**Background**

Electricians who service switchgear must secure a moulded-case circuit breaker in OFF, so that nobody can switch it on meanwhile. Many breakers have no locking hole of their own. We need a clamp-on toggle lockout: a small hand-fitted device that grips the breaker's toggle and is secured with the electrician's own safety padlock. We are a moulder of small safety hardware and expect to sell 60,000 a year.

**Goals**

- Fit toggles 5 to 12 mm thick and about 13 mm wide that stand 11 to 14 mm above a flat escutcheon, 22 mm wide. In OFF the toggle leans about 12° toward the OFF end.
- Go on and come off without tools, with no hand action above 50 N.
- Take padlock shackles of 6 to 8 mm. Play round a 6 mm shackle must not loosen the grip.
- Stay on the toggle under a 220 N pull away from the breaker, both straight over the toggle and at the padlock.

**Constraints**

- At most 25 mm wide, because breakers with 25.4 mm pole pitch are locked side by side.
- At most 85 mm long and 50 g without the padlock, since an electrician carries several.
- Used indoors from −40 to 100 °C, and may stay on for weeks.
- Suits lockout practice to 29 CFR 1910.147.
- Cost ex works at most 3 euros, without the padlock.
- Our tools may have two slides at most. Mouldings and castings get no machining afterwards. Assembly is by hand at a bench with one small press.

## Design

**How hard must it grip?**

The pull sets the clamp force. With sharp points on both sides of a plastic toggle I assume a friction of 0.55, so 220 N needs 220 / (2 × 0.55) = 200 N of clamp. Nylon parts relax over weeks, so I want nearly twice that when new.

Toggles differ by 7 mm in thickness, yet the padlock eyes must always line up. A single cam lever that took up the whole 7 mm would stop at a different angle on each toggle, and its eye would miss the other one. A screw alone could do it, but its force would depend on each user's fingers. A 24 mm wheel, about the widest allowed, turned lightly with 10 N each from thumb and finger gives 240 N·mm, or about 250 N through an M4 thread and its collar. If that lost nearly half to creep it would fall to about 135 N, and it would still need a separate cover for the padlock to hold. So I split the work: a small wheel sets the gap, and a cam lever with a short, fixed stroke makes the force. The shut lever covers the wheel, and one padlock secures both.

**A stroke that must not break the frame**

The cam moves its jaw 0.95 mm, which is 0.93 mm along the screw. I estimate that frame, pivot and jaws give 0.0011 mm/N. Alone they would turn that stroke into 0.93 / 0.0011 = 845 N. I therefore put four DIN 2093 A 12.5 disc springs in series behind the screw. They add 0.0013 mm/N, so the clamp becomes 0.93 / 0.0024 = 390 N with the wheel set to a touch. I allow 520 N for a wheel pinched tight, below the springs' working limit of 660 N. An error of 0.1 mm at the wheel now costs about 40 N instead of 90.

The frame is a C on its side, open below for the toggle. Over the notch each cheek is 9 mm deep and on average 3.8 mm thick, and the clamp pulls 8 mm below the middle of that section. That gives 390 × 8 / 103 + 390 / 68 = 36 MPa. I allow double at the rounded corner: 72 MPa, and about 96 at 520 N, against some 110 for moist glass-filled nylon. Plain 2.6 mm cheeks would see 70 MPa nominal and about 140 at the corner when pinched tight, so they swell outward by 1.6 mm over the notch. That makes the lockout 22.2 mm wide. The 110 MPa apply at room temperature only: the corner has still to be worked out for weeks at 100 °C, and the cheeks thickened if it falls short.

Body and lever are PA6-GF30. Die-cast zinc would be stiffer, but the cheeks alone hold about 3 cm³: 20 g in zinc against 4 in nylon. The whole would pass 50 g.

**Staying shut with a loose padlock**

The lobe passes dead centre 11° before the lever is shut, so the clamp itself holds the lever down. Both eyes have 9.6 mm holes. A 6 mm shackle leaves 3.6 mm of play at 56 mm from the pivot, or 3.7°. The lever is then still 7° past centre.

For the thumb I take the full clamp at the full eccentricity, with friction 0.2 at cam and pivot: 390 × (0.95 + 0.2 × 9) / 60 = 18 N, and 24 N at 520 N.

**Setting the gap**

The screw slopes 12°, so that the jaws meet the leaning toggle squarely. A plain screw would carry its wheel along by 7 mm. Shroud and eyes would move back by as much, to 81 mm overall. That fits, but it lengthens the arm from toggle to thumb tab, where a pry already hurts. Instead the wheel turns a captive tapped sleeve, and an M4 stud in the jaw runs in and out of it. On a 5 mm toggle more than 8 mm of thread is engaged. The thread is left-hand, so that clockwise closes the jaws. Its lead angle is 3.6°, well under the friction angle, so the setting stays.

With the springs free the sleeve has 0.7 mm of end play, so spring tolerance doesn't brake the wheel. A 1 mm DIN 988 shim ring gives the springs a hard seat on the nylon wall.

**What the tools ask of the shapes**

Pulled upright, the body would need a slide on each side for its slots and a third for the screw hole. I part it on its middle plane instead. Notch, slots and padlock eye then lie along the pull, and one slide along the screw's axis forms the whole channel. The lever is moulded upright with two slides, for its flanks and cross holes.

The jaws are hot-chamber zinc castings. Each has 20 points, 0.9 mm deep, in five rows of four, with the steep faces upward against a pull. Paint would blunt the points, so they are masked. The cost aim and the ban on machining settle how the screw jaw gets its thread: it is cast round the knurled head of a rolled steel stud, so nothing is drilled or tapped in the casting.

Stud, sleeve and pivot rivet are cold headed, which suits 60,000 a year. The wheel is plain PA6, 10 mm across. Springs and shim are catalogue parts.

**Putting it together**

1. The wheel is laid between end wall and eye.
2. Springs, turned alternately, and shim go on the sleeve. It passes through the wall from inside and is pressed into the wheel, which a thin forked anvil backs in the gap before the eye.
3. The screw jaw comes in from the nose with its ribs under the cheeks, rises in the notch, and is drawn in by turning the wheel.
4. The cam jaw is pushed in from the nose. Its ramped lugs spring each cheek 0.75 mm and snap into four slots.
5. The lever goes between the cheeks, and the rivet is inserted and rolled over.

**Check against the brief**

- Toggles 5 to 12 mm: met. With the lever shut the jaws open to 12.4 mm, and at 5 mm the jaw is still guided. 13 mm wide: met, with more than 13.7 mm between the cheeks. 11 to 14 mm high: met, with 16.3 mm under the lever; on a thick toggle only 11 mm high each jaw's top row of points can pass over it, and the other four rows bite.
- No tools, 50 N: met by calculation, with 18 to 24 N at the tab and, for a wheel pinched tight, (520 − 390) × 240 / 250 / 10 = 12.5 N from each finger.
- Shackles 6 to 8 mm, grip kept despite play: met with the eyes as drawn, with 9.6 mm holes and 7° past centre left; open for the moved eyes.
- 220 N straight: to be tested. Once the points have sunk in I expect 325 N of clamp, which holds 2 × 0.55 × 325 = 358 N. The friction is an assumption.
- 220 N at the padlock: missed. The pull acts 37 mm from the toggle and levers the device off at an estimated 130 to 200 N. It stops mistakes, not force. The eyes must move over the toggle, where this pull becomes a straight one; the shackle's play, which turns the lever further there, has to be worked out anew.
- Width 22.2 mm of 25 and length 73.7 mm of 85: met. Mass about 38 g of 50, estimated: met.
- −40 to 100 °C for weeks: to be tested. I estimate that the clamp falls to about 210 N after weeks at 100 °C, which would hold 231 N straight. That is only 5% above 220 N and rests on guesses of creep and friction, so it isn't shown. Softer springs with a longer cam stroke would keep more of the clamp.
- Lockout practice: the padlock and tool-free use serve it; the padlock pull above, and the slack wheel and the weak eye and cheeks below, are the open points.
- Two slides, no machining of mouldings or castings: met, with one slide for the body, two for the lever and none for the jaws.
- Hand assembly with one small press: met, as only the wheel and the rivet need the press.
- 3 euros: not costed. Catalogue springs, the cast-in stud and the snap-in jaw serve it, but all parts and the assembly have to be priced at 60,000 a year.

Some weak spots remain. A wheel left a full turn slack leaves only about (0.93 − 0.7) / 0.0024 = 96 N, so the user must always try the toggle after locking. The lever gives it away, as it then shuts with 96 × (0.95 + 0.2 × 9) / 60 = 4 N instead of 18. Letters 2 mm high, sunk 0.3 mm into its top behind the toggle, therefore tell the user to turn the wheel until both jaws touch, and to set it again if the lever shuts lightly. Whoever skips them gets a hold of only 2 × 0.55 × 96 = 106 N, so the lever still needs a stop that keeps it from shutting on a slack wheel. If the body is held fast, 220 N at its eye passes the nylon's strength locally, at the end of the inclined slot and at the notch. A sideways pull of 100 N brings the eye's neck to about the strength of moist nylon. The moved eyes and the cheeks under them must be sized to bear both pulls with margin, which costs some of the 12 g in hand. Off the breaker, a hard push past the open stop can crush the lever's lands. These and the stubs that they meet must be enlarged before release. If the empty jaws are wound fully together, the screw jaw's ribs leave their slots for the last 2 mm. Their pointed ends lead them back, perhaps with help from a fingertip. Longer ribs or an end stop must keep them in.

Not yet in the model that follows:

- padlock eyes over the toggle, with roots to match: holds up release
- stop that keeps the lever from shutting on a slack wheel: holds up release
- larger lands and stubs at the lever's open stop: holds up release
- longer ribs or an end stop for the screw jaw: holds up release

design.py (build123d, millimetres) builds the pieces and their assembly, and ends with product, the parts list, where each made piece names the folder of its shop programs.

FILE: design.py
"""Clamp-on toggle lockout, shut with a safety padlock on a three-pole moulded-case breaker."""
from math import acos, cos, degrees, radians, sin, sqrt, tan

from build123d import *


# Body. In the lockout x runs across, y from the pivot to the eyes, z up from the underside.
WIDTH, HEIGHT, NOSE, CROWN_R, CHIN_R, REAR_R, EDGE_R = 19, 18.3, 7.2, 12.5, 5.5, 2, 0.4
DRAFT, SLIDE_DRAFT = 0.6, 0.5
PIVOT_Z, PIVOT_PLAY = 7.5, 0.15
CHANNEL, CORNER_R, WALL, FLOOR_L = 13.6, 0.8, 4.4, 14  # between the cheeks at the end wall, that wall, and the floor that ties the lips under the inclined slots
WALL_TOP, HUMP_TOP, HUMP_W = 16.3, 17.6, 7  # the wall rises over the screw's hole
ARCH = [(33.5, WALL_TOP), (28, 20.5), (15, 20.5), (9.5, HEIGHT)]  # the cheeks deepen over the notch
SWELL, SWELL_AT, SWELL_R = 1.6, (20, 11), (5, 12.5)  # and thicken there in a soft blend, against the clamp's bending
SLOPE, WALL_Y, WALL_Z = 12, 41.3, 12  # the screw's axis, and where it leaves the end wall
NOTCH = [(14.8, 0), (12.95, 8.7), (23.6, 12.4), (26.4, 3), (28.5, 0)]  # clears the tie bar of ganged breakers; its front edge lies behind the teeth of the open cam jaw
NOTCH_R = (2, 3)  # its top corners are rounded further, as the clamp bends the cheeks most there
GUIDE_Y, GUIDE_Z, GUIDE_L, GUIDE_W = 9.6, (3.4, 14.5), 6.4, 2.8
ENTRY_Y, ENTRY_L, ENTRY_W, SNAP = 5, 2.8, 3.6, 0.75  # rebates inside the cheeks lead the cam jaw's lugs from the nose to their slots
TRACK_DROP, TRACK_W, TRACK_END, TRACK_L = 6.4, 2.3, 4.2, 18  # inclined slot, under the screw's axis
GROOVE_END, GROOVE_DEPTH = 1.8, 0.8  # it runs out as a groove, over a web that carries the eye's pull
TAIL_W, TAIL_END, TAIL_DROP, TAIL_L = 10.6, 48.7, 5.5, 8.5  # its top lies under the wheel
POCKET_AT, POCKET_D = (45, 3.7), 3  # the tail is cored beside the eye
EYE_Y, EYE_Z, EYE_D, EYE_R, EYE_RISE, EYE_T = 56, 9.7, 9.6, 6.9, 1.2, 4.4  # for shackles to 8; each ring is thicker where it is loaded

# Cam lever
LEVER_TOP, PLATE, HUB_W, BEAM_W, BEAM_END, NOSE_FROM = 20.6, 2.2, 13.8, 13.1, 40, 10
MID_RIB_END, RIB_END = 29.5, (45, 58)  # the middle rib ends before the springs; the outer ones run on beside the wheel and fade out
CAM_R, THROW, CAM_SHUT = 6.6, 0.95, 22  # a dwell from 101 degrees open, and a lobe that shuts 11 degrees past centre
CORE_W, CORE_X, CORE_FRONT, CORE_R = 3.1, 2.6, 3.6, 11  # two core slots
STOP_DROP = 3.2  # their front walls end in lands, this far under the pivot
HORN_FOOT, HORN_TIP, HORN_W = (-2.9, 15.8), (-0.6, 19.8), 2.4
FLARE_Y, TAB_W, TAB_Y, TIP_W, TIP_Y, TIP_R, TAB_EDGE = 33, 16.8, 42, 13.2, 66.5, 4.5, 0.8
SHROUD_W, SHROUD_T, SHROUD_GAP = 15.8, 2, 0.5
SHROUD = [(53, 2.5), (48.3, 9.5), (46, LEVER_TOP - PLATE)]  # its rear edge clears the shackle
LEVER_EYE_T, EYE_GAP = 3.6, 1  # the gap between the eyes is more than the lever's side play
LETTERING = ("TURN WHEEL UNTIL", "BOTH JAWS TOUCH", "SHUTS LIGHTLY?", "SET WHEEL AGAIN")  # against a slack wheel
LETTER_SIZE, LETTER_PITCH, LETTER_Y, LETTER_DEPTH = 2.8, 2.9, 46, 0.3  # capitals 2 high
OPEN = 180

# Jaws
CAST_DRAFT, LONG_DRAFT = 2, 1.3
GUIDE_PLAY, LUG_L, LUG_SPAN, LUG_RAMP, RELIEF = 0.2, 4.9, (18.4, 17.2), (0.9, 1.4), 0.3
ROWS, ROW_PITCH, TEETH_TOP, COLUMNS, COLUMN_PITCH = 5, 1.9, 3.4, 4, 3.2  # 20 barbed points a jaw
TOOTH_W, TOOTH_H, TOOTH_DEPTH, TOOTH_TIP, BARB = 1.9, 1.5, 0.9, (0.3, 0.1), 16  # the steep face looks up and digs in under a pull
CAM_JAW_W, CAM_JAW_Z, CAM_JAW_FACE = 13.8, (0.5, 15.9), 27.3  # face: from the end wall
CRADLE = (11, 31)  # degrees under the cam's centre: the first aims the clamp along the screw, the second keeps the jaw from rocking
STOP_Y, STOP_W = 4.3, 2.7  # two stubs on which the open lever stops
HOLLOW_Z, HOLLOW, HOLLOW_Y = 5.4, (2.8, 6), 11.2  # the jaw is cored where the cam does not bear
JAW_W, JAW_HEAD, JAW_TOP, SOLE_TOP = 13.2, 4.8, 5, -3.4
RIB_SPAN, RIB_Y, SOLE_END = 18.2, (2.5, 10.2), 9.8
RIB_LEAD, RIB_LAND, RIB_STEP = 2, 0.6, 4.3  # the ribs are pointed behind, to find their slots, and stepped in front, to pass under the cheeks at assembly

# Thumbscrew: a tapped sleeve that drives a stud in the screw jaw. ISO metric M4 left-hand, so that the wheel closes the jaws clockwise
THREAD, PITCH, STUD_L, STUD_SUNK, STUD_HEAD, STUD_NECK = 4, 0.7, 17, 2.8, (7, 1.3), 4.6
SLEEVE_D, COLLAR_D, COLLAR_T, SCREW_PLAY = 5.9, 9, 1.2, 0.2
KNURL_D, KNURL_GRIP = 5.4, 0.1  # drawn plain; its crests, 5.7 across, pass the springs, shim and wall
# DIN 2093 A 12.5, four in series on a DIN 988 shim: 1.2 of travel against the cam's 0.95, so that they set the clamp and follow the nylon's creep
DISCS, DISC_D, DISC_BORE, DISC_T, DISC_FREE, DISC_SHUT = 4, 12.5, 6.2, 0.7, 1, 0.87
SHIM_D, SHIM_BORE, SHIM_T = 12, 6, 1
CLAMP, CLAMP_FIRM = 390, 520  # newtons, with the wheel set to a touch and pinched tight
WHEEL_D, WHEEL_L, WHEEL_PLAY, FLUTES, FLUTE_D = 10, 5.1, 0.7, 12, 1.5  # end play with the springs free, which also keeps the rim off the tail's fillet

# Rivet
RIVET_D, SHOULDER, HEAD_D, HEAD_H = 4.8, 16.6, 6, 1.2
TAIL_D, BORE_D, BORE_L, ROLL_D, ROLL_T = 3.4, 2.5, 0.6, 5, 0.5  # shouldered tail

# Padlock, about the crown of its shackle: lockout type to 29 CFR 1910.147
CASE_W, CASE_L, CASE_T, CASE_R, CASE_Y = 38, 43, 20, 2, 35.5
SHACKLE_D, SHACKLE_R, HEEL, TOE = 6, 13, 22, 6  # heel and toe lie in the case
KEY_D, KEY_DEPTH, CYLINDER_L = 12, 2.5, 18
LOCK_TILT, LOCK_SHIFT = 30.5, (0, 0, 1.5)  # it rests on the lever and bears up in the eyes
LOCK_POP, LOCK_TURN, LOCK_SWING, LOCK_AWAY = 8, 134, 13.5, 90  # how it opens and leaves the eyes

# Breaker: IEC 60947-2, three poles, 100 A frame, lugs M8
BREAKER_W, BREAKER_L, SEAM_Z, DECK_Z, FACE_Z, FACE_Y = 90, 150, 41, 61, 67.5, (-45.3, 41.5)
POLE, BAY_W, BAY_L, PAD_Z, PAD_W, PAD_T, TERMINAL_Y, FIXING_Y = 30, 18.5, 16, 21, 15.5, 3, 67.5, 64.5
COVER_SCREW_X, COVER_SCREW_Y, COVER_SCREW_Z = 41, 50.3, 53
SEAT_Z, SEAT_W, SEAT_Y, WINDOW_W, WINDOW_L, WINDOW_Z = 72.5, 22, (-25, 29), 15, 34, 64
TOGGLE_W, TOGGLE_T, TOGGLE_TOP = 12.6, 8.4, 4.3
BUTTON_AT, BUTTON_D = (-19.7, -35.5), 6
PIVOT_Y = -27.4

UP = (Align.CENTER, Align.CENTER, Align.MIN)
DOWN = (Align.CENTER, Align.CENTER, Align.MAX)
CAM = (THROW * cos(radians(CAM_SHUT)), PIVOT_Z - THROW * sin(radians(CAM_SHUT)))
CAM_BACK = CAM[0] + CAM_R
LUG_Y = CAM_BACK + RELIEF + LUG_L / 2
JAW_FACE = CAM_JAW_FACE - TOGGLE_T
STUD_BLANK, RUN_OUT, SINK_D = THREAD - 0.65 * PITCH, 1.5 * PITCH, THREAD + 2 * PITCH  # the countersink takes the thread's run-out
COLLAR_AT = WALL + SHIM_T + DISCS * DISC_SHUT
WHEEL_GAP = DISCS * (DISC_FREE - DISC_SHUT) + WHEEL_PLAY
KNURL_L = WHEEL_L  # the sleeve is pressed in flush, and the stud's tip passes out through it
SHANK_L = COLLAR_AT + WHEEL_GAP + KNURL_L
SCREW_AXIS = Pos(0, WALL_Y, WALL_Z) * Rot(SLOPE, 0, 0)  # its y runs out along the screw
STUD_PLACE = Pos(0, JAW_HEAD, 0) * Rot(-90, 0, 0)  # in the screw jaw
TERMINALS = [Pos(k * POLE, 0) * Rot(0, 0, turn) * Pos(0, TERMINAL_Y) for turn in (180, 0) for k in (-1, 0, 1)]


def along(inward, above):
    """The point (y, z) that lies inward of the end wall's outside and above the screw's axis."""
    return tuple((SCREW_AXIS * Pos(0, -inward, above)).position)[1:]


def leaning(inward, z):
    """The point (y, z) at height z on a face that stands square to the screw."""
    return WALL_Y - inward / cos(radians(SLOPE)) - (z - WALL_Z) * tan(radians(SLOPE)), z


def near(sketch, *points):
    return [sketch.vertices().sort_by_distance(point)[0] for point in points]


def channel(length=55):
    """The room between the cheeks, which widens toward the nose, with the screw's hole and the rebates for the cam jaw's lugs."""
    mouth, floor = CHANNEL / 2 + length * tan(radians(SLIDE_DRAFT)), -TRACK_DROP - TRACK_W / 2
    with BuildPart() as room:
        with BuildSketch(Plane(SCREW_AXIS)) as plan:
            Polygon((-CHANNEL / 2, -WALL), (-mouth, -WALL - length), (mouth, -WALL - length), (CHANNEL / 2, -WALL), align=None)
            fillet(plan.vertices().group_by(Axis.Y)[-1], CORNER_R)
        extrude(amount=HEIGHT + 2, both=True)
        with BuildSketch(Plane.YZ):
            Polygon(along(0, floor), along(FLOOR_L, floor - 0.2), along(FLOOR_L, -HEIGHT - 2), along(0, -HEIGHT - 2), align=None)
        extrude(amount=WIDTH, both=True, mode=Mode.SUBTRACT)
        with Locations(SCREW_AXIS * Rot(90, 0, 0)):
            Cylinder((SLEEVE_D + SCREW_PLAY) / 2, WALL, align=UP)
        for z, span, out in zip(GUIDE_Z, LUG_SPAN, (-1, 1)):
            with BuildSketch(Plane(Pos(0, ENTRY_Y, z) * Rot(90 + SLOPE, 0, 0)).offset(-ENTRY_L)), Locations((0, out * ENTRY_W)):
                RectangleRounded(span - 2 * SNAP, 3 * ENTRY_W, 0.3)
            extrude(amount=length, taper=-SLIDE_DRAFT)
    return room.part


def make_body():
    with BuildPart() as body:
        # Cheeks and end wall
        with BuildSketch(Plane.YZ) as side:
            Polygon((-NOSE, 0), leaning(0, 0), leaning(0, WALL_TOP), *ARCH, (-NOSE, HEIGHT), align=None)
            fillet(near(side, (-NOSE, HEIGHT)), CROWN_R)
            fillet(near(side, (-NOSE, 0)), CHIN_R)
            fillet(near(side, *ARCH), 6)
        extrude(amount=WIDTH / 2 + SWELL + 1, both=True, taper=DRAFT)
        # Their outsides, which swell over the notch
        with BuildSketch(Plane(origin=(0, *SWELL_AT))):
            with BuildLine():
                crown = TangentArc((WIDTH / 2 + SWELL, SWELL_R[0]), (WIDTH / 2 + SWELL / 2, sum(SWELL_R) / 2), tangent=(0, 1))
                foot = TangentArc(crown @ 1, (WIDTH / 2, SWELL_R[1]), tangent=crown % 1)
                Polyline(foot @ 1, (WIDTH / 2, WALL_Y), (0, WALL_Y), (0, 0), (WIDTH / 2 + SWELL, 0), crown @ 0)
            make_face()
            mirror(about=Plane.YZ)
        revolve(axis=Axis((0, *SWELL_AT), (1, 0, 0)), mode=Mode.INTERSECT)
        fillet([body.edges().sort_by_distance((x, WALL_Y, WALL_Z))[0] for x in (-WIDTH / 2, WIDTH / 2)], REAR_R)
        fillet([body.edges().sort_by_distance((x, 0, z))[0] for x in (-WIDTH / 2, WIDTH / 2) for z in (0, HEIGHT)], EDGE_R)
        with BuildSketch(Plane.YZ) as hump:
            Polygon(leaning(0, WALL_Z), leaning(0, HUMP_TOP), leaning(WALL + 1, HUMP_TOP), leaning(WALL + 1, WALL_Z), align=None)
            fillet(near(hump, leaning(0, HUMP_TOP)), 0.6)
        extrude(amount=HUMP_W / 2, both=True, taper=DRAFT)
        add(channel(), mode=Mode.SUBTRACT)
        # Toggle notch, bevelled where the cheek swells, guide slots and inclined slot
        for way in (-1, 1):
            for x, flare in ((CHANNEL / 2, DRAFT), (WIDTH / 2 + 0.2, 45)):
                with BuildSketch(Plane.YZ.offset(way * x)) as notch:
                    Polygon((NOTCH[-1][0], -1), *NOTCH[::-1], (NOTCH[0][0], -1), align=None)
                    for corner, radius in zip(NOTCH[1:], NOTCH_R):
                        fillet(near(notch, corner), radius)
                extrude(amount=way * 5, taper=-flare, mode=Mode.SUBTRACT)
            with BuildSketch(Plane.YZ.offset(way * (CHANNEL / 2 - CORNER_R))):
                with Locations(*[(GUIDE_Y, z) for z in GUIDE_Z]):
                    SlotOverall(GUIDE_L, GUIDE_W)
                with Locations(along(TRACK_END + TRACK_L / 2, -TRACK_DROP)):
                    SlotOverall(TRACK_L, TRACK_W, rotation=SLOPE)
            extrude(amount=way * 6, taper=-DRAFT, mode=Mode.SUBTRACT)
            with BuildSketch(Plane.YZ.offset(way * WIDTH / 2)), Locations(along(GROOVE_END + TRACK_L / 2, -TRACK_DROP)):
                SlotOverall(TRACK_L, TRACK_W, rotation=SLOPE)
            extrude(amount=-way * GROOVE_DEPTH, mode=Mode.SUBTRACT)
        # Tail, which blends into the eye
        root, neck = along(0, -TAIL_DROP), along(-TAIL_L, -TAIL_DROP)
        with BuildPart():
            with BuildSketch(Plane.YZ) as tail:
                Polygon(leaning(1, 0), (neck[0], 0), neck, root, along(0, 1.5 - TAIL_DROP), along(1, 1.5 - TAIL_DROP), align=None)
                fillet(near(tail, root), 1.2)
            extrude(amount=TAIL_W / 2, both=True, taper=DRAFT)
            with BuildSketch() as plan:
                Polygon((-TAIL_W / 2, 0), (TAIL_W / 2, 0), (TAIL_W / 2, TAIL_END - 1), (EYE_T - 0.2, neck[0]), (0.2, neck[0]), (0, TAIL_END), (-TAIL_W / 2, TAIL_END - 0.2), align=None)
                fillet(near(plan, (0, TAIL_END), (-TAIL_W / 2, TAIL_END)), 1.2)
            extrude(amount=HEIGHT, mode=Mode.INTERSECT)
        # Padlock eye, as deep as the tail at its neck
        with BuildSketch(Plane.YZ) as eye:
            with BuildLine():
                ring = CenterArc((EYE_Y, EYE_Z + EYE_RISE), EYE_R, 0, 180)
                Polyline(ring @ 1, (EYE_Y - EYE_R, neck[1] - 0.4), along(0, -TAIL_DROP - 0.2), leaning(0, 0), (EYE_Y + EYE_R, 0), ring @ 0)
            make_face()
            fillet(near(eye, (EYE_Y + EYE_R, 0)), 4)
            fillet(near(eye, (EYE_Y - EYE_R, neck[1])), 1.5)
            with Locations((EYE_Y, EYE_Z)):
                Circle(EYE_D / 2, mode=Mode.SUBTRACT)
        extrude(amount=EYE_T, taper=DRAFT)
        with BuildSketch(Plane.YZ), Locations(POCKET_AT):
            Circle(POCKET_D / 2)
        extrude(amount=-TAIL_W, taper=-DRAFT, mode=Mode.SUBTRACT)
        # Holes for the rivet's two steps
        with Locations(Pos(0, 0, PIVOT_Z) * Rot(0, 90, 0)):
            Cylinder((RIVET_D + PIVOT_PLAY) / 2, WIDTH, align=DOWN, mode=Mode.SUBTRACT)
            Cylinder((TAIL_D + PIVOT_PLAY) / 2, WIDTH, align=UP, mode=Mode.SUBTRACT)
    return body.part


def flank(y):
    """The lever's side from above, as (x, y): it narrows as the channel does."""
    return HUB_W / 2 - (HUB_W - BEAM_W) / 2 * y / BEAM_END, y


def both_sides(*half):
    return [*half, *[(-x, y) for x, y in half[::-1]]]


def wheel_room(depth=HEIGHT):
    """The room between the walls of the shroud, which widens downward."""
    top, half = LEVER_TOP - PLATE, SHROUD_W / 2 - SHROUD_T
    foot = half + depth * tan(radians(DRAFT))
    with BuildPart() as room:
        with BuildSketch(Plane.XZ.offset(-BEAM_END)):
            Polygon((-foot, top - depth), (foot, top - depth), (half, top), (-half, top), align=None)
        extrude(amount=-TIP_Y)
    return room.part


def make_cam_lever():
    under, rise = LEVER_TOP - PLATE, radians(NOSE_FROM)
    nose_r = (LEVER_TOP - PIVOT_Z - CAM_R * sin(rise)) / (1 - sin(rise))
    crest = (nose_r - CAM_R) * cos(rise)
    with BuildPart() as lever:
        # Cam, nose and beam
        with BuildSketch(Plane.YZ) as side:
            with BuildLine():
                nose = CenterArc((crest, LEVER_TOP - nose_r), nose_r, 90, 90 - NOSE_FROM)
                dwell = CenterArc((0, PIVOT_Z), CAM_R, 180 - NOSE_FROM, 90 + NOSE_FROM - CAM_SHUT)
                lobe = CenterArc(CAM, CAM_R, 270 - CAM_SHUT, 90 + CAM_SHUT - DRAFT)
                Line(dwell @ 1, lobe @ 0)
                Polyline(lobe @ 1, (CAM_BACK + 0.1, WALL_TOP), (RIB_END[0], WALL_TOP), (RIB_END[1], under), (crest, under), nose @ 0)
            make_face()
            fillet(near(side, (CAM_BACK, WALL_TOP)), 0.6)
        extrude(amount=HUB_W, both=True)
        # Two horns on the nose
        for way in (-1, 1):
            with BuildSketch(Plane.YZ.offset(way * (HUB_W / 2 - HORN_W))) as horn:
                Polygon((crest, under), nose @ 0, HORN_TIP, HORN_FOOT, align=None)
                fillet(near(horn, HORN_TIP), 1)
            extrude(amount=way * HUB_W / 2)
        with BuildSketch(Plane.XY.offset(-1)):
            Polygon(*both_sides(flank(-HUB_W), flank(TIP_Y)), align=None)
        extrude(amount=LEVER_TOP + 2, mode=Mode.INTERSECT)
        # Top plate, which flares into the thumb tab
        with BuildPart() as plate:
            with BuildSketch(Plane.XY.offset(under)) as plan:
                Polygon(*both_sides(flank(crest), flank(FLARE_Y), (TAB_W / 2, TAB_Y), (TIP_W / 2, TIP_Y)), align=None)
                fillet(plan.vertices().filter_by_position(Axis.Y, FLARE_Y - 1, TAB_Y + 1), 15)
                fillet(plan.vertices().group_by(Axis.Y)[-1], TIP_R)
            extrude(amount=PLATE)
            fillet(plate.edges().group_by(Axis.Z)[-1].sort_by(Axis.Y)[1:], TAB_EDGE)
        # Core slots, which run on under the beam, and their lands
        with BuildPart(mode=Mode.SUBTRACT):
            with BuildSketch():
                with Locations((0, -NOSE)):
                    Rectangle(2 * CORE_X + CORE_W, NOSE + TIP_Y, align=(Align.CENTER, Align.MIN))
                    Rectangle(2 * CORE_X - CORE_W, NOSE + MID_RIB_END, align=(Align.CENTER, Align.MIN), mode=Mode.SUBTRACT)
            extrude(amount=LEVER_TOP, taper=DRAFT)
            with BuildSketch(Plane.YZ) as hollow:
                land, corner = PIVOT_Z - STOP_DROP, (0.2 - CORE_FRONT, under)
                Polygon((-NOSE, 0), (TIP_Y, 0), (TIP_Y, under), corner, (-CORE_FRONT, land), (-NOSE, land), align=None)
                fillet(near(hollow, corner), CORE_R)
            extrude(amount=HUB_W, both=True, mode=Mode.INTERSECT)
        # Shroud over the wheel
        with BuildPart():
            with BuildSketch(Plane.YZ) as shroud:
                Polygon(leaning(-SHROUD_GAP, SHROUD[0][1]), *SHROUD, (TAB_Y - 1, under), leaning(-SHROUD_GAP, WALL_TOP - 3), align=None)
                fillet(shroud.vertices().group_by(Axis.Y)[0], 1)
                fillet(near(shroud, SHROUD[1]), 6)
            extrude(amount=SHROUD_W / 2, both=True)
            add(wheel_room(), mode=Mode.SUBTRACT)
        # Padlock eye
        with BuildPart():
            with BuildSketch(Plane.XY.offset(under)), Locations((-EYE_GAP - LEVER_EYE_T / 2, EYE_Y)):
                Rectangle(LEVER_EYE_T, 3 * EYE_R)
            extrude(amount=-under, taper=DRAFT)
            with BuildSketch(Plane.YZ):
                with BuildLine():
                    ring = CenterArc((EYE_Y, EYE_Z - EYE_RISE), EYE_R, 181, 178)
                    Polyline(ring @ 1, (EYE_Y + EYE_R + 0.2, under), (EYE_Y - EYE_R - 0.2, under), ring @ 0)
                make_face()
            extrude(amount=HUB_W, both=True, mode=Mode.INTERSECT)
        with BuildSketch(Plane.YZ):
            with Locations((EYE_Y, EYE_Z)):
                Circle(EYE_D / 2)
            with Locations((0, PIVOT_Z)):
                Circle((RIVET_D + PIVOT_PLAY) / 2)
        extrude(amount=WIDTH, both=True, mode=Mode.SUBTRACT)
        # Sunk lettering, which reads along the lever
        with BuildSketch(Plane.XY.offset(LEVER_TOP)):
            for k, words in enumerate(LETTERING):
                with Locations(((k - (len(LETTERING) - 1) / 2) * LETTER_PITCH, LETTER_Y)):
                    Text(words, LETTER_SIZE, font_style=FontStyle.BOLD, rotation=90)
        extrude(amount=-LETTER_DEPTH, mode=Mode.SUBTRACT)
    return lever.part


def teeth():
    """The points of one jaw about the screw's axis, with their tips at y = 0, looking along +y."""
    wide, high = TOOTH_TIP
    tip = TOOTH_H - TOOTH_DEPTH * tan(radians(BARB))
    with BuildPart() as points:
        with Locations(*[((i - (COLUMNS - 1) / 2) * COLUMN_PITCH, 0, TEETH_TOP - k * ROW_PITCH - tip) for i in range(COLUMNS) for k in range(ROWS)]):
            Wedge(TOOTH_W, TOOTH_DEPTH, TOOTH_H, (TOOTH_W - wide) / 2, tip - high, (TOOTH_W + wide) / 2, tip, align=(Align.CENTER, Align.MAX, Align.MIN))
    return points.part


def make_cam_jaw():
    low, high = CAM_JAW_Z
    back, root = CAM_BACK + RELIEF, CAM_JAW_FACE + TOOTH_DEPTH
    parting = Plane.XZ.offset(-LUG_Y)
    with BuildPart() as jaw:
        with BuildSketch(parting), Locations((0, (low + high) / 2)):
            RectangleRounded(CAM_JAW_W, high - low, 0.5)
        extrude(amount=6, both=True, taper=CAST_DRAFT)
        # Cradle for the cam, leaning face for the toggle
        with BuildSketch(Plane.YZ):
            with BuildLine():
                cradle = CenterArc(CAM, CAM_R, -CRADLE[0], CRADLE[0] - CRADLE[1])
                flat = PolarLine(cradle @ 0, back - (cradle @ 0).X, 90 - CRADLE[0], length_mode=LengthMode.HORIZONTAL)
                Polyline(flat @ 1, (back, high), leaning(root, high), leaning(root, 0), ((cradle @ 1).X, 0), cradle @ 1)
            make_face()
        extrude(amount=WIDTH, both=True, mode=Mode.INTERSECT)
        add(SCREW_AXIS * Pos(0, -CAM_JAW_FACE, 0) * teeth())
        # Guide lugs; their ramps spring the cheeks as they run up the rebates
        for z, span in zip(GUIDE_Z, LUG_SPAN):
            with BuildPart():
                with BuildSketch(Plane.YZ), Locations((LUG_Y, z)):
                    SlotOverall(LUG_L, GUIDE_W - GUIDE_PLAY)
                extrude(amount=span, both=True)
                with BuildSketch(), Locations((0, LUG_Y)):
                    x, y = span / 2, LUG_L / 2
                    Polygon(*both_sides((x - 0.1, -y), (x, 0), (x - 0.03, y - LUG_RAMP[1]), (x - LUG_RAMP[0], y), (CAM_JAW_W / 2 - 0.4, y), (CAM_JAW_W / 2 - 0.5, 0)), align=None)
                extrude(amount=HEIGHT, mode=Mode.INTERSECT)
        # Stop stubs, in the lever's core slots, and hollows under them
        stop = PIVOT_Z + STOP_DROP
        with BuildSketch(Plane.XZ.offset(-back)), Locations(*[(x, stop) for x in (-CORE_X, CORE_X)]):
            RectangleRounded(STOP_W, high - 0.5 - stop, 0.4, align=(Align.CENTER, Align.MIN))
        extrude(amount=back - STOP_Y, taper=CAST_DRAFT)
        with BuildPart(mode=Mode.SUBTRACT) as hollows:
            with BuildSketch(Plane.XZ.offset(-HOLLOW_Y)), Locations(*[(x, HOLLOW_Z) for x in (-CORE_X, CORE_X)]):
                RectangleRounded(*HOLLOW, 0.8)
            extrude(amount=HOLLOW_Y, taper=-CAST_DRAFT)
            fillet(hollows.edges().group_by(Axis.Y)[-1], 0.5)
    return jaw.part


def stud_profile(thread):
    """Half section (r, z): the jaw's back is z = 0, the thread points up."""
    r, head, under = thread / 2, STUD_HEAD[0] / 2, STUD_HEAD[1] - STUD_SUNK
    return [(0, -STUD_SUNK), (head - 0.3, -STUD_SUNK), (head, 0.3 - STUD_SUNK), (head, under), (STUD_NECK / 2, under), (STUD_NECK / 2, 0),
            (STUD_BLANK / 2, 0.4), (STUD_BLANK / 2, RUN_OUT), (r, RUN_OUT + 0.2), (r, STUD_L - 0.3), (r - 0.3, STUD_L), (0, STUD_L)]


def make_jaw_stud():
    with BuildPart() as stud:
        with BuildSketch(Plane.XZ):
            Polygon(*stud_profile(THREAD), align=None)
        revolve(axis=Axis.Z)
    return stud.part


def make_screw_jaw():
    """About the screw's axis (y), with the tips of the teeth at y = 0. It is cast round the stud's knurled head."""
    rib = TRACK_W - GUIDE_PLAY
    sole, lowest = -TRACK_DROP - rib / 2 + 0.1, TEETH_TOP - ROWS * ROW_PITCH
    parting = Plane.XZ.offset(-JAW_HEAD)
    with BuildPart() as jaw:
        with BuildSketch(parting), Locations((0, (sole + JAW_TOP) / 2)):
            RectangleRounded(JAW_W, JAW_TOP - sole, 0.5)
        extrude(amount=JAW_HEAD - TOOTH_DEPTH, taper=CAST_DRAFT)
        # Bevelled foot and teeth
        with BuildSketch(Plane.YZ):
            Polygon((JAW_HEAD, sole), (JAW_HEAD, JAW_TOP), (TOOTH_DEPTH, JAW_TOP), (TOOTH_DEPTH, lowest), (RIB_Y[0], sole), align=None)
        extrude(amount=WIDTH, both=True, mode=Mode.INTERSECT)
        add(Rot(0, 0, 180) * teeth())
        # Sole, which passes under the springs, and the ribs in the inclined slots
        with BuildSketch(parting):
            with Locations((0, (sole + SOLE_TOP) / 2)):
                RectangleRounded(JAW_W, SOLE_TOP - sole, 0.5)
            Circle(DISC_D / 2 + 0.2, mode=Mode.SUBTRACT)
        extrude(amount=JAW_HEAD - SOLE_END, taper=LONG_DRAFT)
        with BuildPart():
            for end in RIB_Y:
                with BuildSketch(parting), Locations((0, -TRACK_DROP)):
                    RectangleRounded(RIB_SPAN, rib, 0.5)
                    Rectangle(JAW_W - 2, rib, mode=Mode.SUBTRACT)
                extrude(amount=JAW_HEAD - end, taper=SLIDE_DRAFT)
            with BuildSketch(Plane.YZ), Locations((0, -TRACK_DROP)):
                tip = RIB_Y[1]
                Polygon((0, -rib), (tip - RIB_LEAD, -rib), (tip, -RIB_LAND / 2), (tip, RIB_LAND / 2), (tip - RIB_LEAD, rib), (JAW_HEAD, rib), (RIB_STEP, 0), (0, -0.2), align=None)
            extrude(amount=WIDTH, both=True, mode=Mode.INTERSECT)
        add(STUD_PLACE * make_jaw_stud(), mode=Mode.SUBTRACT)
    return jaw.part


def screw_profile():
    """Half section (r, z) before tapping: the collar's thrust face is z = 0, the knurl is at the top."""
    collar, r, knurl, step = COLLAR_D / 2, SLEEVE_D / 2, KNURL_D / 2, SHANK_L - KNURL_L
    return [(0, -COLLAR_T), (collar - 0.3, -COLLAR_T), (collar, 0.3 - COLLAR_T), (collar, -0.2), (collar - 0.2, 0), (r, 0),
            (r, step - 0.5), (knurl, step), (knurl, SHANK_L - 0.4), (knurl - 0.2, SHANK_L), (0, SHANK_L)]


def make_thumbscrew():
    with BuildPart() as screw:
        with BuildSketch(Plane.XZ):
            Polygon(*screw_profile(), align=None)
        revolve(axis=Axis.Z)
        with Locations(Pos(0, 0, -COLLAR_T) * Rot(180, 0, 0)):
            CounterSinkHole(THREAD / 2, SINK_D / 2, counter_sink_angle=90)
    return screw.part


def make_disc_spring():
    """As it sits under the shut lever, about its middle, with the inner edge up."""
    with BuildPart() as disc:
        with BuildSketch(Plane.XZ):
            z = DISC_SHUT / 2
            Polygon((DISC_D / 2, -z), (DISC_D / 2, DISC_T - z), (DISC_BORE / 2, z), (DISC_BORE / 2, z - DISC_T), align=None)
        revolve(axis=Axis.Z)
    return disc.part


def make_shim_ring():
    with BuildPart() as shim:
        Cylinder(SHIM_D / 2, SHIM_T, align=UP)
        Hole(SHIM_BORE / 2 + 0.03)
    return shim.part


def make_thumbwheel():
    with BuildPart() as wheel:
        with BuildSketch():
            Circle(WHEEL_D / 2)
            with PolarLocations(WHEEL_D / 2 + 0.2, FLUTES, 180 / FLUTES):
                Circle(FLUTE_D / 2, mode=Mode.SUBTRACT)
        extrude(amount=WHEEL_L, taper=DRAFT)
        with BuildSketch(Plane.XZ), Locations((WHEEL_D / 2, WHEEL_L)):
            Rectangle(0.8, 0.8, rotation=45)
        revolve(axis=Axis.Z, mode=Mode.SUBTRACT)
        Cylinder((KNURL_D - KNURL_GRIP) / 2, KNURL_L, align=UP, mode=Mode.SUBTRACT)
        Cone(KNURL_D / 2 + 0.25, KNURL_D / 2 - 0.25, 0.5, align=UP, mode=Mode.SUBTRACT)
    return wheel.part


def make_rivet(tube=0):
    """Head on z = 0. The shoulder keeps the cheeks off the lever. tube: how far the tail stands out of the body before it is rolled over."""
    shoulder, end = -SHOULDER, -WIDTH - (tube or ROLL_T)
    roll = [(TAIL_D / 2, end)] if tube else [(TAIL_D / 2, -WIDTH), (ROLL_D / 2, -WIDTH), (ROLL_D / 2, end + 0.25), (ROLL_D / 2 - 0.25, end)]
    with BuildPart() as rivet:
        with BuildSketch(Plane.XZ):
            with BuildLine():
                Polyline((HEAD_D / 2, 0.3), (HEAD_D / 2, 0), (RIVET_D / 2, 0), (RIVET_D / 2, shoulder), (TAIL_D / 2, shoulder), *roll,
                         (BORE_D / 2, end), (BORE_D / 2, BORE_L - WIDTH), (0, BORE_L + 0.5 - WIDTH), (0, HEAD_H))
                TangentArc((0, HEAD_H), (HEAD_D / 2, 0.3), tangent=(1, 0))
            make_face()
        revolve(axis=Axis.Z)
    return rivet.part


def make_shackle():
    with BuildPart() as shackle:
        with BuildLine() as path:
            bow = CenterArc((0, -SHACKLE_R), SHACKLE_R, 0, 180)
            Line((SHACKLE_R, -CASE_Y - HEEL), bow @ 0)
            Line(bow @ 1, (-SHACKLE_R, -CASE_Y - TOE))
        with BuildSketch(Plane.XZ.offset(CASE_Y + HEEL)), Locations((SHACKLE_R, 0)):
            Circle(SHACKLE_D / 2)
        sweep(path=path.line)
    return shackle.part


def make_padlock_case():
    key_face = Plane.XZ.offset(CASE_Y + CASE_L)
    with BuildPart() as case:
        with Locations((0, -CASE_Y - CASE_L / 2, 0)):
            Box(CASE_W, CASE_L, CASE_T)
        fillet(case.edges().filter_by(Axis.Y) + case.edges().group_by(Axis.Y)[-1], CASE_R)
        fillet(case.edges().group_by(Axis.Y)[0], 0.6)
        # Seam of the welded bottom plate
        with BuildSketch(key_face):
            RectangleRounded(CASE_W - 3.6, CASE_T - 3.6, 2)
            RectangleRounded(CASE_W - 4.2, CASE_T - 4.2, 1.7, mode=Mode.SUBTRACT)
        extrude(amount=-0.4, mode=Mode.SUBTRACT)
        # Keyhole with two stops for a quarter turn
        with BuildSketch(key_face):
            Circle(KEY_D / 2)
            with PolarLocations(KEY_D / 2 + 0.4, 2, 45):
                Rectangle(KEY_D / 2, KEY_D / 2, rotation=45, mode=Mode.SUBTRACT)
        extrude(amount=-KEY_DEPTH, mode=Mode.SUBTRACT)
        with Locations(key_face.offset(-KEY_DEPTH)):
            Cylinder(KEY_D / 2 + 0.5, CYLINDER_L, align=DOWN, mode=Mode.SUBTRACT)
        for x, depth in ((SHACKLE_R, HEEL), (-SHACKLE_R, TOE)):
            with Locations(Pos(x, -CASE_Y, 0) * Rot(-90, 0, 0)):
                Hole(SHACKLE_D / 2 + 0.1, depth)
    return case.part


def make_lock_cylinder():
    with BuildPart() as cylinder:
        with BuildSketch(Plane.XZ.offset(CASE_Y + CASE_L - KEY_DEPTH)):
            Circle(KEY_D / 2 + 0.5)
            Polygon((-3, -1.6), (0, -1.6), (1, -0.7), (5, -0.7), (5, 1), (1.5, 1), (0.5, 1.6), (-1, 0.8), (-3, 0.8), align=None, mode=Mode.SUBTRACT)
        extrude(amount=-CYLINDER_L)
    return cylinder.part


def breaker_plan(bays):
    """The outline that base and cover share, with barrier grooves and fixing holes."""
    with BuildSketch() as plan:
        Rectangle(BREAKER_W, BREAKER_L - 8)
        Rectangle(BREAKER_W - 2.5, BREAKER_L)
        with GridLocations(POLE + 5, BREAKER_L, 2, 2):
            Rectangle(2, 8, mode=Mode.SUBTRACT)
        with GridLocations(POLE + 5, BREAKER_L - 7, 2, 2):
            Circle(1.6, mode=Mode.SUBTRACT)
        with GridLocations(POLE, 2 * FIXING_Y, 2, 2):
            Circle(4 if bays else 2.25, mode=Mode.SUBTRACT)
        if bays:
            with GridLocations(POLE, BREAKER_L, 3, 2):
                RectangleRounded(BAY_W, 2 * BAY_L, 1.2, mode=Mode.SUBTRACT)
    return plan.sketch


def make_breaker_base():
    with BuildPart() as base:
        extrude(breaker_plan(False), amount=PAD_Z + PAD_T)
        extrude(Plane.XY.offset(PAD_Z + PAD_T) * breaker_plan(True), amount=SEAM_Z - PAD_Z - PAD_T)
        with Locations(*TERMINALS):
            with Locations((0, 0, PAD_Z)):
                Box(PAD_W, BAY_L + 1, PAD_T, align=UP, mode=Mode.SUBTRACT)
                Cylinder(4.3, 12, align=DOWN, mode=Mode.SUBTRACT)
        # Recesses and creepage grooves in the ends
        with GridLocations(POLE, BREAKER_L, 3, 2):
            Box(17, 4, 12, align=UP, mode=Mode.SUBTRACT)
        with GridLocations(POLE - 5, BREAKER_L, 2, 2):
            Box(2, 6, 38, align=UP, mode=Mode.SUBTRACT)
        # Accessory window, clip slots and a shallow panel in each side
        for x in (-BREAKER_W / 2, BREAKER_W / 2):
            for y, length, depth, height in ((3.4, 18, 2.5, 10), (26, 2.4, 2, 9.5), (-18.8, 2.4, 2, 9.5), (3.4, 52, 0.3, SEAM_Z)):
                with Locations((x, y, SEAM_Z)):
                    Box(2 * depth, length, height, align=DOWN, mode=Mode.SUBTRACT)
    return base.part


def make_breaker_cover():
    with BuildPart() as cover:
        extrude(Plane.XY.offset(SEAM_Z) * breaker_plan(True), amount=DECK_Z - SEAM_Z)
        for z0, z1, width, (y0, y1) in ((DECK_Z, FACE_Z, BREAKER_W, FACE_Y), (FACE_Z, SEAT_Z, SEAT_W, SEAT_Y)):
            with Locations((0, (y0 + y1) / 2, z0)):
                Box(width, y1 - y0, z1 - z0, align=UP)
            fillet(cover.edges().group_by(Axis.Z)[-1], 0.7)
        with Locations((0, 0, WINDOW_Z)):
            Box(WINDOW_W, WINDOW_L, SEAT_Z, align=UP, mode=Mode.SUBTRACT)
        # Rating plate recesses, screw wells and the trip button's hole
        with Locations((0, -0.5, FACE_Z)), GridLocations(55, 0, 2, 1):
            Box(30, 58, 0.3, align=DOWN, mode=Mode.SUBTRACT)
        with Locations(*[(x, y, DECK_Z) for x in (-POLE / 2, POLE / 2) for y in (-54, COVER_SCREW_Y)]):
            Hole(3.2, 14)
        with BuildSketch(Plane.XY.offset(COVER_SCREW_Z)), Locations((0, COVER_SCREW_Y)), GridLocations(2 * COVER_SCREW_X + 8, 0, 2, 1):
            SlotCenterToCenter(8, 7.8)
        extrude(amount=DECK_Z, mode=Mode.SUBTRACT)
        with Locations((*BUTTON_AT, FACE_Z)):
            Hole(BUTTON_D / 2, 4)
    return cover.part


def make_toggle():
    """In the OFF position, on the curved shield that closes the cover's window."""
    floor = WINDOW_Z - SEAT_Z
    with BuildPart() as toggle:
        with BuildSketch(Plane.YZ) as side:
            Polygon(leaning(CAM_JAW_FACE, floor), leaning(JAW_FACE, floor), along(JAW_FACE, TOGGLE_TOP), along(CAM_JAW_FACE, TOGGLE_TOP), align=None)
            fillet(side.vertices().sort_by(Axis.Y)[2:], 0.8)
        extrude(amount=TOGGLE_W / 2, both=True)
        with BuildSketch(Plane.YZ):
            with BuildLine():
                shield = ThreePointArc((-PIVOT_Y - WINDOW_L / 2, floor + 3), (-PIVOT_Y, -1), (WINDOW_L / 2 - PIVOT_Y, floor + 3))
                Polyline(shield @ 1, (WINDOW_L / 2 - PIVOT_Y, floor), (-PIVOT_Y - WINDOW_L / 2, floor), shield @ 0)
            make_face()
        extrude(amount=WINDOW_W / 2, both=True)
    return toggle.part


def make_trip_button():
    with BuildPart() as button:
        Cylinder(BUTTON_D / 2, 4, align=DOWN)
        fillet(button.edges().sort_by(Axis.Z)[-1], 0.4)
    return button.part


def make_terminal_pad():
    with BuildPart() as pad:
        with Locations((0, -0.5, 0)):
            Box(PAD_W, BAY_L, PAD_T, align=UP)
        chamfer(pad.edges().filter_by(Axis.Z).group_by(Axis.Y)[-1], 2)
        Hole(4)
    return pad.part


def make_terminal_screw():
    """M8 socket screw with captive plain and spring washers."""
    with BuildPart() as screw:
        Cylinder(4, 12, align=DOWN)
        for d, z, height in ((15, 0, 1.6), (12.6, 1.6, 2.4), (13, 4, 8)):
            with BuildPart() as step, Locations((0, 0, z)):
                Cylinder(d / 2, height, align=UP)
                chamfer(step.edges().filter_by(GeomType.CIRCLE), 0.5)
        # Split of the spring washer
        with Locations((0, 5.5, 1.6)):
            Box(0.9, 3, 2.4, align=UP, mode=Mode.SUBTRACT)
        with BuildSketch(screw.faces().sort_by(Axis.Z)[-1]):
            RegularPolygon(3, 6, major_radius=False)
        extrude(amount=-5, mode=Mode.SUBTRACT)
    return screw.part


def make_cover_screw():
    with BuildPart() as screw:
        Cylinder(3.4, 2.6, align=UP)
        fillet(screw.edges().sort_by(Axis.Z)[-1], 1.4)
        with Locations((0, 0, 2.6)), PolarLocations(0, 2, 0, 180):
            Box(3.6, 0.9, 1.5, align=DOWN, mode=Mode.SUBTRACT)
    return screw.part


if __name__ == "__main__":
    lockout = Pos(0, PIVOT_Y, SEAT_Z)
    screw = lockout * SCREW_AXIS
    jaw = screw * Pos(0, -JAW_FACE, 0)
    eye = lockout * Pos(0, EYE_Y, EYE_Z)
    padlock = eye * Rot(-LOCK_TILT, 0, 0) * Pos(*LOCK_SHIFT)
    pad, terminal_screw, cover_screw = make_terminal_pad(), make_terminal_screw(), make_cover_screw()
    assembly = Compound(children=[
        lockout * make_body(),  # Body-1
        lockout * make_cam_lever(),  # Cam lever-1
        lockout * make_cam_jaw(),  # Cam jaw-1
        jaw * make_screw_jaw(),  # Screw jaw-1
        jaw * STUD_PLACE * make_jaw_stud(),  # Jaw stud-1
        screw * Pos(0, -WALL, 0) * Rot(90, 0, 0) * make_shim_ring(),  # Shim ring-1
        *[screw * Pos(0, (k + 0.5) * DISC_SHUT - COLLAR_AT, 0) * Rot(90 * (-1) ** k, 0, 0) * make_disc_spring() for k in range(DISCS)],  # Disc spring
        screw * Pos(0, -COLLAR_AT, 0) * Rot(-90, 0, 0) * make_thumbscrew(),  # Thumbscrew-1
        screw * Pos(0, WHEEL_GAP, 0) * Rot(-90, 0, 0) * make_thumbwheel(),  # Thumbwheel-1
        lockout * Pos(-WIDTH / 2, 0, PIVOT_Z) * Rot(0, -90, 0) * make_rivet(),  # Pivot rivet-1
        padlock * make_shackle(),  # Padlock shackle-1
        padlock * make_padlock_case(),  # Padlock case-1
        padlock * make_lock_cylinder(),  # Padlock cylinder-1
        Pos(0, 0, 0) * make_breaker_base(),  # Breaker base-1
        Pos(0, 0, 0) * make_breaker_cover(),  # Breaker cover-1
        lockout * make_toggle(),  # Breaker toggle-1
        Pos(*BUTTON_AT, FACE_Z) * make_trip_button(),  # Breaker button-1
        *[place * Pos(0, 0, PAD_Z) * pad for place in TERMINALS],  # Breaker terminal
        *[place * Pos(0, 0, PAD_Z + PAD_T) * terminal_screw for place in TERMINALS],  # Breaker terminal screw
        *[Pos(x, COVER_SCREW_Y, COVER_SCREW_Z) * cover_screw for x in (-COVER_SCREW_X, COVER_SCREW_X)],  # Breaker cover screw
    ])

    def at(place):
        return list(place.position)

    def way(place, *local):
        return list((place * Pos(*local)).position - place.position)

    stroke = THROW * cos(radians(CAM_SHUT - CRADLE[0])) / cos(radians(CRADLE[0]))
    jaw_range = [-(TOGGLE_T + stroke * cos(radians(SLOPE))), JAW_FACE - JAW_HEAD - COLLAR_AT - COLLAR_T]
    discs = [f"Disc spring-{k + 1}" for k in range(DISCS)]
    left_hand = {"d": THREAD, "pitch": PITCH, "left": True}
    breaker = {"bought": "moulded-case breaker 3-pole 100 A 400 V 35 kA", "prop": True}
    # The padlock is the user's own and holds the lever shut
    lock = {"bought": "safety padlock 38 mm, 6 mm shackle", "prop": True}
    six = range(1, 7)
    skew = tan(radians(LOCK_SWING / 2))  # the padlock swings up as it turns off the eyes
    bow, hook_axis = padlock * Pos(0, -SHACKLE_R, 0), way(padlock, -skew, -skew, -1)
    hook = 2 * degrees(acos(cos(radians(LOCK_SWING / 2)) / sqrt(2)))
    opened = {"padlock.slide": LOCK_POP, "padlock.turn": -LOCK_TURN, "unhook.turn": hook}
    unlocked = {**opened, "unhook.slide": LOCK_AWAY}
    breaker_copies = ["Breaker base-1", "Breaker cover-1", "Breaker toggle-1", "Breaker button-1", "Breaker cover screw-1", "Breaker cover screw-2",
                      *[f"Breaker terminal-{k}" for k in six], *[f"Breaker terminal screw-{k}" for k in six]]
    product = {
        "name": "Clamp-on toggle lockout for moulded-case circuit breakers",
        "yearly": 60000,
        "pieces": {
            "Body": {"folder": "body", "material": "PA6-GF30", "finish": "#d8262c plastic"},
            "Cam lever": {"folder": "cam_lever", "material": "PA6-GF30", "finish": "#dc2026 plastic"},
            "Cam jaw": {"folder": "cam_jaw", "material": "zinc", "finish": "#38363a paint"},
            "Screw jaw": {"folder": "screw_jaw", "material": "zinc", "finish": "#38363a paint"},
            "Jaw stud": {"folder": "jaw_stud", "material": "bolt steel 23MnB4", "finish": "zinc steel",
                         "threads": [{"male": True, **left_hand, "from": [0, 0, RUN_OUT], "to": [0, 0, STUD_L]}]},
            "Thumbscrew": {"folder": "thumbscrew", "material": "cold-heading steel C10C", "finish": "zinc steel",
                           "threads": [{"male": False, **left_hand, "from": [0, 0, -COLLAR_T], "to": [0, 0, SHANK_L]}]},
            "Disc spring": {"bought": f"disc spring DIN 2093 A, {DISC_D} x {DISC_BORE} x {DISC_T}, 660 N", "material": "spring steel 51CrV4", "finish": "phosphated, dark grey", "grams": 0.51, "flexible": True},
            "Shim ring": {"bought": f"shim ring {SHIM_BORE} x {SHIM_D} x {SHIM_T}, steel, DIN 988", "material": "steel strip, cold rolled", "finish": "steel", "grams": 0.67},
            "Thumbwheel": {"folder": "thumbwheel", "material": "PA6", "finish": "black plastic"},
            "Pivot rivet": {"folder": "pivot_rivet", "material": "cold-heading steel C10C", "finish": "nickel", "set": True},
            "Padlock shackle": {**lock, "material": "steel", "finish": "chrome", "grams": 28},
            "Padlock case": {**lock, "material": "PA6", "finish": "#c8404a plastic", "grams": 35},
            "Padlock cylinder": {**lock, "material": "brass", "finish": "nickel", "grams": 18},
            "Breaker base": {**breaker, "material": "BMC", "finish": "#4c4c4e plastic", "grams": 900},
            "Breaker cover": {**breaker, "material": "BMC", "finish": "#deddd8 plastic", "grams": 200},
            "Breaker toggle": {**breaker, "material": "PA6-GF30 V0", "finish": "#2c2c2c plastic", "grams": 8},
            "Breaker button": {**breaker, "material": "PA6 V0", "finish": "#dc2a1e plastic", "grams": 0.2},
            "Breaker terminal": {**breaker, "material": "copper", "finish": "brass", "grams": 5},
            "Breaker terminal screw": {**breaker, "material": "steel", "finish": "copper", "grams": 15},
            "Breaker cover screw": {**breaker, "material": "steel", "finish": "brass", "grams": 0.6},
        },
        "bodies": {
            "breaker": breaker_copies,
            "body": ["Body-1", "Pivot rivet-1", "Shim ring-1", *discs],
            "lever": ["Cam lever-1"],
            "cam jaw": ["Cam jaw-1"],
            "screw": ["Thumbscrew-1", "Thumbwheel-1"],
            "screw jaw": ["Screw jaw-1", "Jaw stud-1"],
            "shackle": ["Padlock shackle-1"],
            "case": ["Padlock case-1", "Padlock cylinder-1"],
        },
        # The wheel sits on a knurl; the cam jaw's lugs snap into their slots and then slide
        "joins": [["Thumbwheel-1", "Thumbscrew-1", "press"], ["Screw jaw-1", "Jaw stud-1", "overmould"], ["Pivot rivet-1", "Body-1", "stake"], ["Cam jaw-1", "Body-1", "snap"]],
        "joints": [
            # Shut, the jaws' bite holds it on the toggle; the hand does once the lever is open
            {"name": "lift", "type": "slide", "on": "breaker", "moves": "body", "at": at(jaw), "axis": way(screw, 0, 0, 1),
             "range": [0, 25], "comes_out": True, "after": {**unlocked, "lever": 120}, "holds_by": "hand"},
            # Shut, the cam holds it past centre; on this breaker it opens to 120, and fully once lifted off
            {"name": "lever", "type": "hinge", "on": "body", "moves": "lever", "at": at(lockout * Pos(0, 0, PIVOT_Z)), "axis": [1, 0, 0],
             "range": [0, OPEN], "after": {**unlocked, "lift": 25}, "holds_by": "hand"},
            {"name": "cam jaw", "type": "slide", "on": "body", "moves": "cam jaw", "at": at(lockout * Pos(0, LUG_Y, PIVOT_Z)), "axis": [0, 1, 0],
             "range": [-stroke - 0.1, 0.1]},
            # The wheel is free as soon as the lever is up; its whole range needs the toggle out
            {"name": "wheel", "type": "hinge", "on": "body", "moves": "screw", "at": at(screw), "axis": way(screw, 0, 1, 0),
             "range": [mm * 360 / PITCH for mm in jaw_range], "after": {**unlocked, "lift": 25, "lever": OPEN}},
            {"name": "screw jaw", "type": "slide", "on": "body", "moves": "screw jaw", "at": at(screw), "axis": way(screw, 0, 1, 0), "range": jaw_range},
            {"name": "unhook", "type": "turn-slide", "on": "body", "moves": "shackle", "at": at(bow), "axis": [1, 0, 0],
             "about": hook_axis, "range": {"slide": [0, LOCK_AWAY], "turn": [0, hook]}, "after": opened, "comes_out": True, "slack": True, "holds_by": "hand"},
            {"name": "padlock", "type": "turn-slide", "on": "shackle", "moves": "case", "at": at(padlock * Pos(SHACKLE_R, -CASE_Y, 0)), "axis": way(padlock, 0, -1, 0),
             "range": {"slide": [0, LOCK_POP], "turn": [-LOCK_TURN, 0]}, "after": {"padlock.slide": LOCK_POP}},
        ],
        "stops": [{"joint": "lever", "at": 0, "between": ["Cam lever-1", "Body-1"]}, {"joint": "lever", "at": OPEN, "between": ["Cam lever-1", "Cam jaw-1"]}],
        "couples": [{"follows": "screw jaw", "drive": "wheel", "ratio": PITCH / 360, "left": True, "between": ["Jaw stud-1", "Thumbscrew-1"]}],
        # The disc springs, through the screw jaw and the toggle, keep the cam jaw on the cam; off the toggle it floats
        "followers": [{"joint": "cam jaw", "between": ["Cam jaw-1", "Cam lever-1"], "toward": -1}],
        "order": [
            {"put": breaker_copies},
            {"group": "lockout", "steps": [
                {"put": ["Body-1"]},
                {"put": ["Thumbwheel-1"], "from": way(screw, 0, 0, 1), "travel": 20},
                {"group": "spindle", "steps": [{"put": ["Thumbscrew-1"]}, *[{"put": [ring], "from": way(screw, 0, 1, 0), "travel": 20} for ring in (*discs, "Shim ring-1")]]},
                {"put": ["@spindle"], "from": way(screw, 0, -1, 0), "travel": 60},
                {"group": "jaw", "steps": [{"put": ["Jaw stud-1"]}, {"put": ["Screw jaw-1"], "from": way(screw, 0, -1, 0), "travel": 10}]},
                # The ribs pass under the cheeks and rise into the notch; turning the wheel then draws the stud in
                {"put": ["@jaw"], "path": [way(screw, 0, -13.5, 0), way(screw, 0, 0, -1.5), way(screw, 0, -35, 0)]},
                {"put": ["Cam jaw-1"], "path": [[0, ENTRY_Y - LUG_Y, 0], way(screw, 0, -25, 0)]},
                {"put": ["Cam lever-1"], "from": [0, 0, 1], "travel": 25},
                {"put": ["Pivot rivet-1"], "from": [-1, 0, 0], "travel": 25}]},
            # The lockout goes on with its lever open, and the padlock as one unit that is snapped shut
            {"put": ["@lockout"], "from": way(screw, 0, 0, 1), "travel": 25},
            {"put": ["Padlock shackle-1"], "turn": {"at": at(bow), "axis": hook_axis, "angle": hook}, "from": [1, 0, 0], "travel": LOCK_AWAY},
            {"put": ["Padlock case-1", "Padlock cylinder-1"], "from": way(padlock, 0, -1, 0), "travel": HEEL + 5},
        ],
        "show": [{"move": {"padlock.slide": LOCK_POP}, "seconds": 0.3}, {"move": {"padlock.turn": -LOCK_TURN}, "seconds": 0.4},
                 {"move": {"unhook.turn": hook}, "seconds": 0.5}, {"move": {"unhook.slide": LOCK_AWAY}, "seconds": 0.5},
                 {"move": {"lever": 120}, "seconds": 0.6}, {"move": {"lift": 25, "lever": OPEN}, "seconds": 0.6},
                 {"move": {"wheel": 1080}, "seconds": 0.6}, {"move": {"lift": 0, "lever": 120}, "seconds": 0.6},
                 {"move": {"wheel": 0}, "seconds": 0.6}, {"move": {"lever": 0}, "seconds": 0.7},
                 {"move": {"unhook.slide": 0}, "seconds": 0.5}, {"move": {"unhook.turn": 0}, "seconds": 0.5},
                 {"move": {"padlock.turn": 0}, "seconds": 0.4}, {"move": {"padlock.slide": 0}, "seconds": 0.3}],
        "spec": {
            "mates": [["Screw jaw-1", "breaker toggle 5 to 12"], ["Body-1", "padlock shackle 8"], ["Cam lever-1", "padlock shackle 8"]],
            "swap": {"pull": way(screw, 0, 0, 1), "grip": "Body-1", "release": "lever", "live": False, "tools": False},
            # The class of breaker that it suits; the lockout itself carries no current
            "volts": 600, "amps": 0, "hz": 50, "watts_lost": 0, "celsius": [-40, 100],
            "work": [{"drive": "lever", "by": "finger", "out": "cam jaw", "travel": round(stroke, 2), "newtons": CLAMP},
                     {"drive": "wheel", "by": "finger", "out": "screw jaw", "travel": 7, "newtons": 20}],
            "loads": [{"on": "Cam lever-1", "newtons": 220, "way": [0, 0, 1], "at": at(eye)}, {"on": "Screw jaw-1", "newtons": CLAMP_FIRM, "way": way(screw, 0, 1, 0)}],
        },
    }
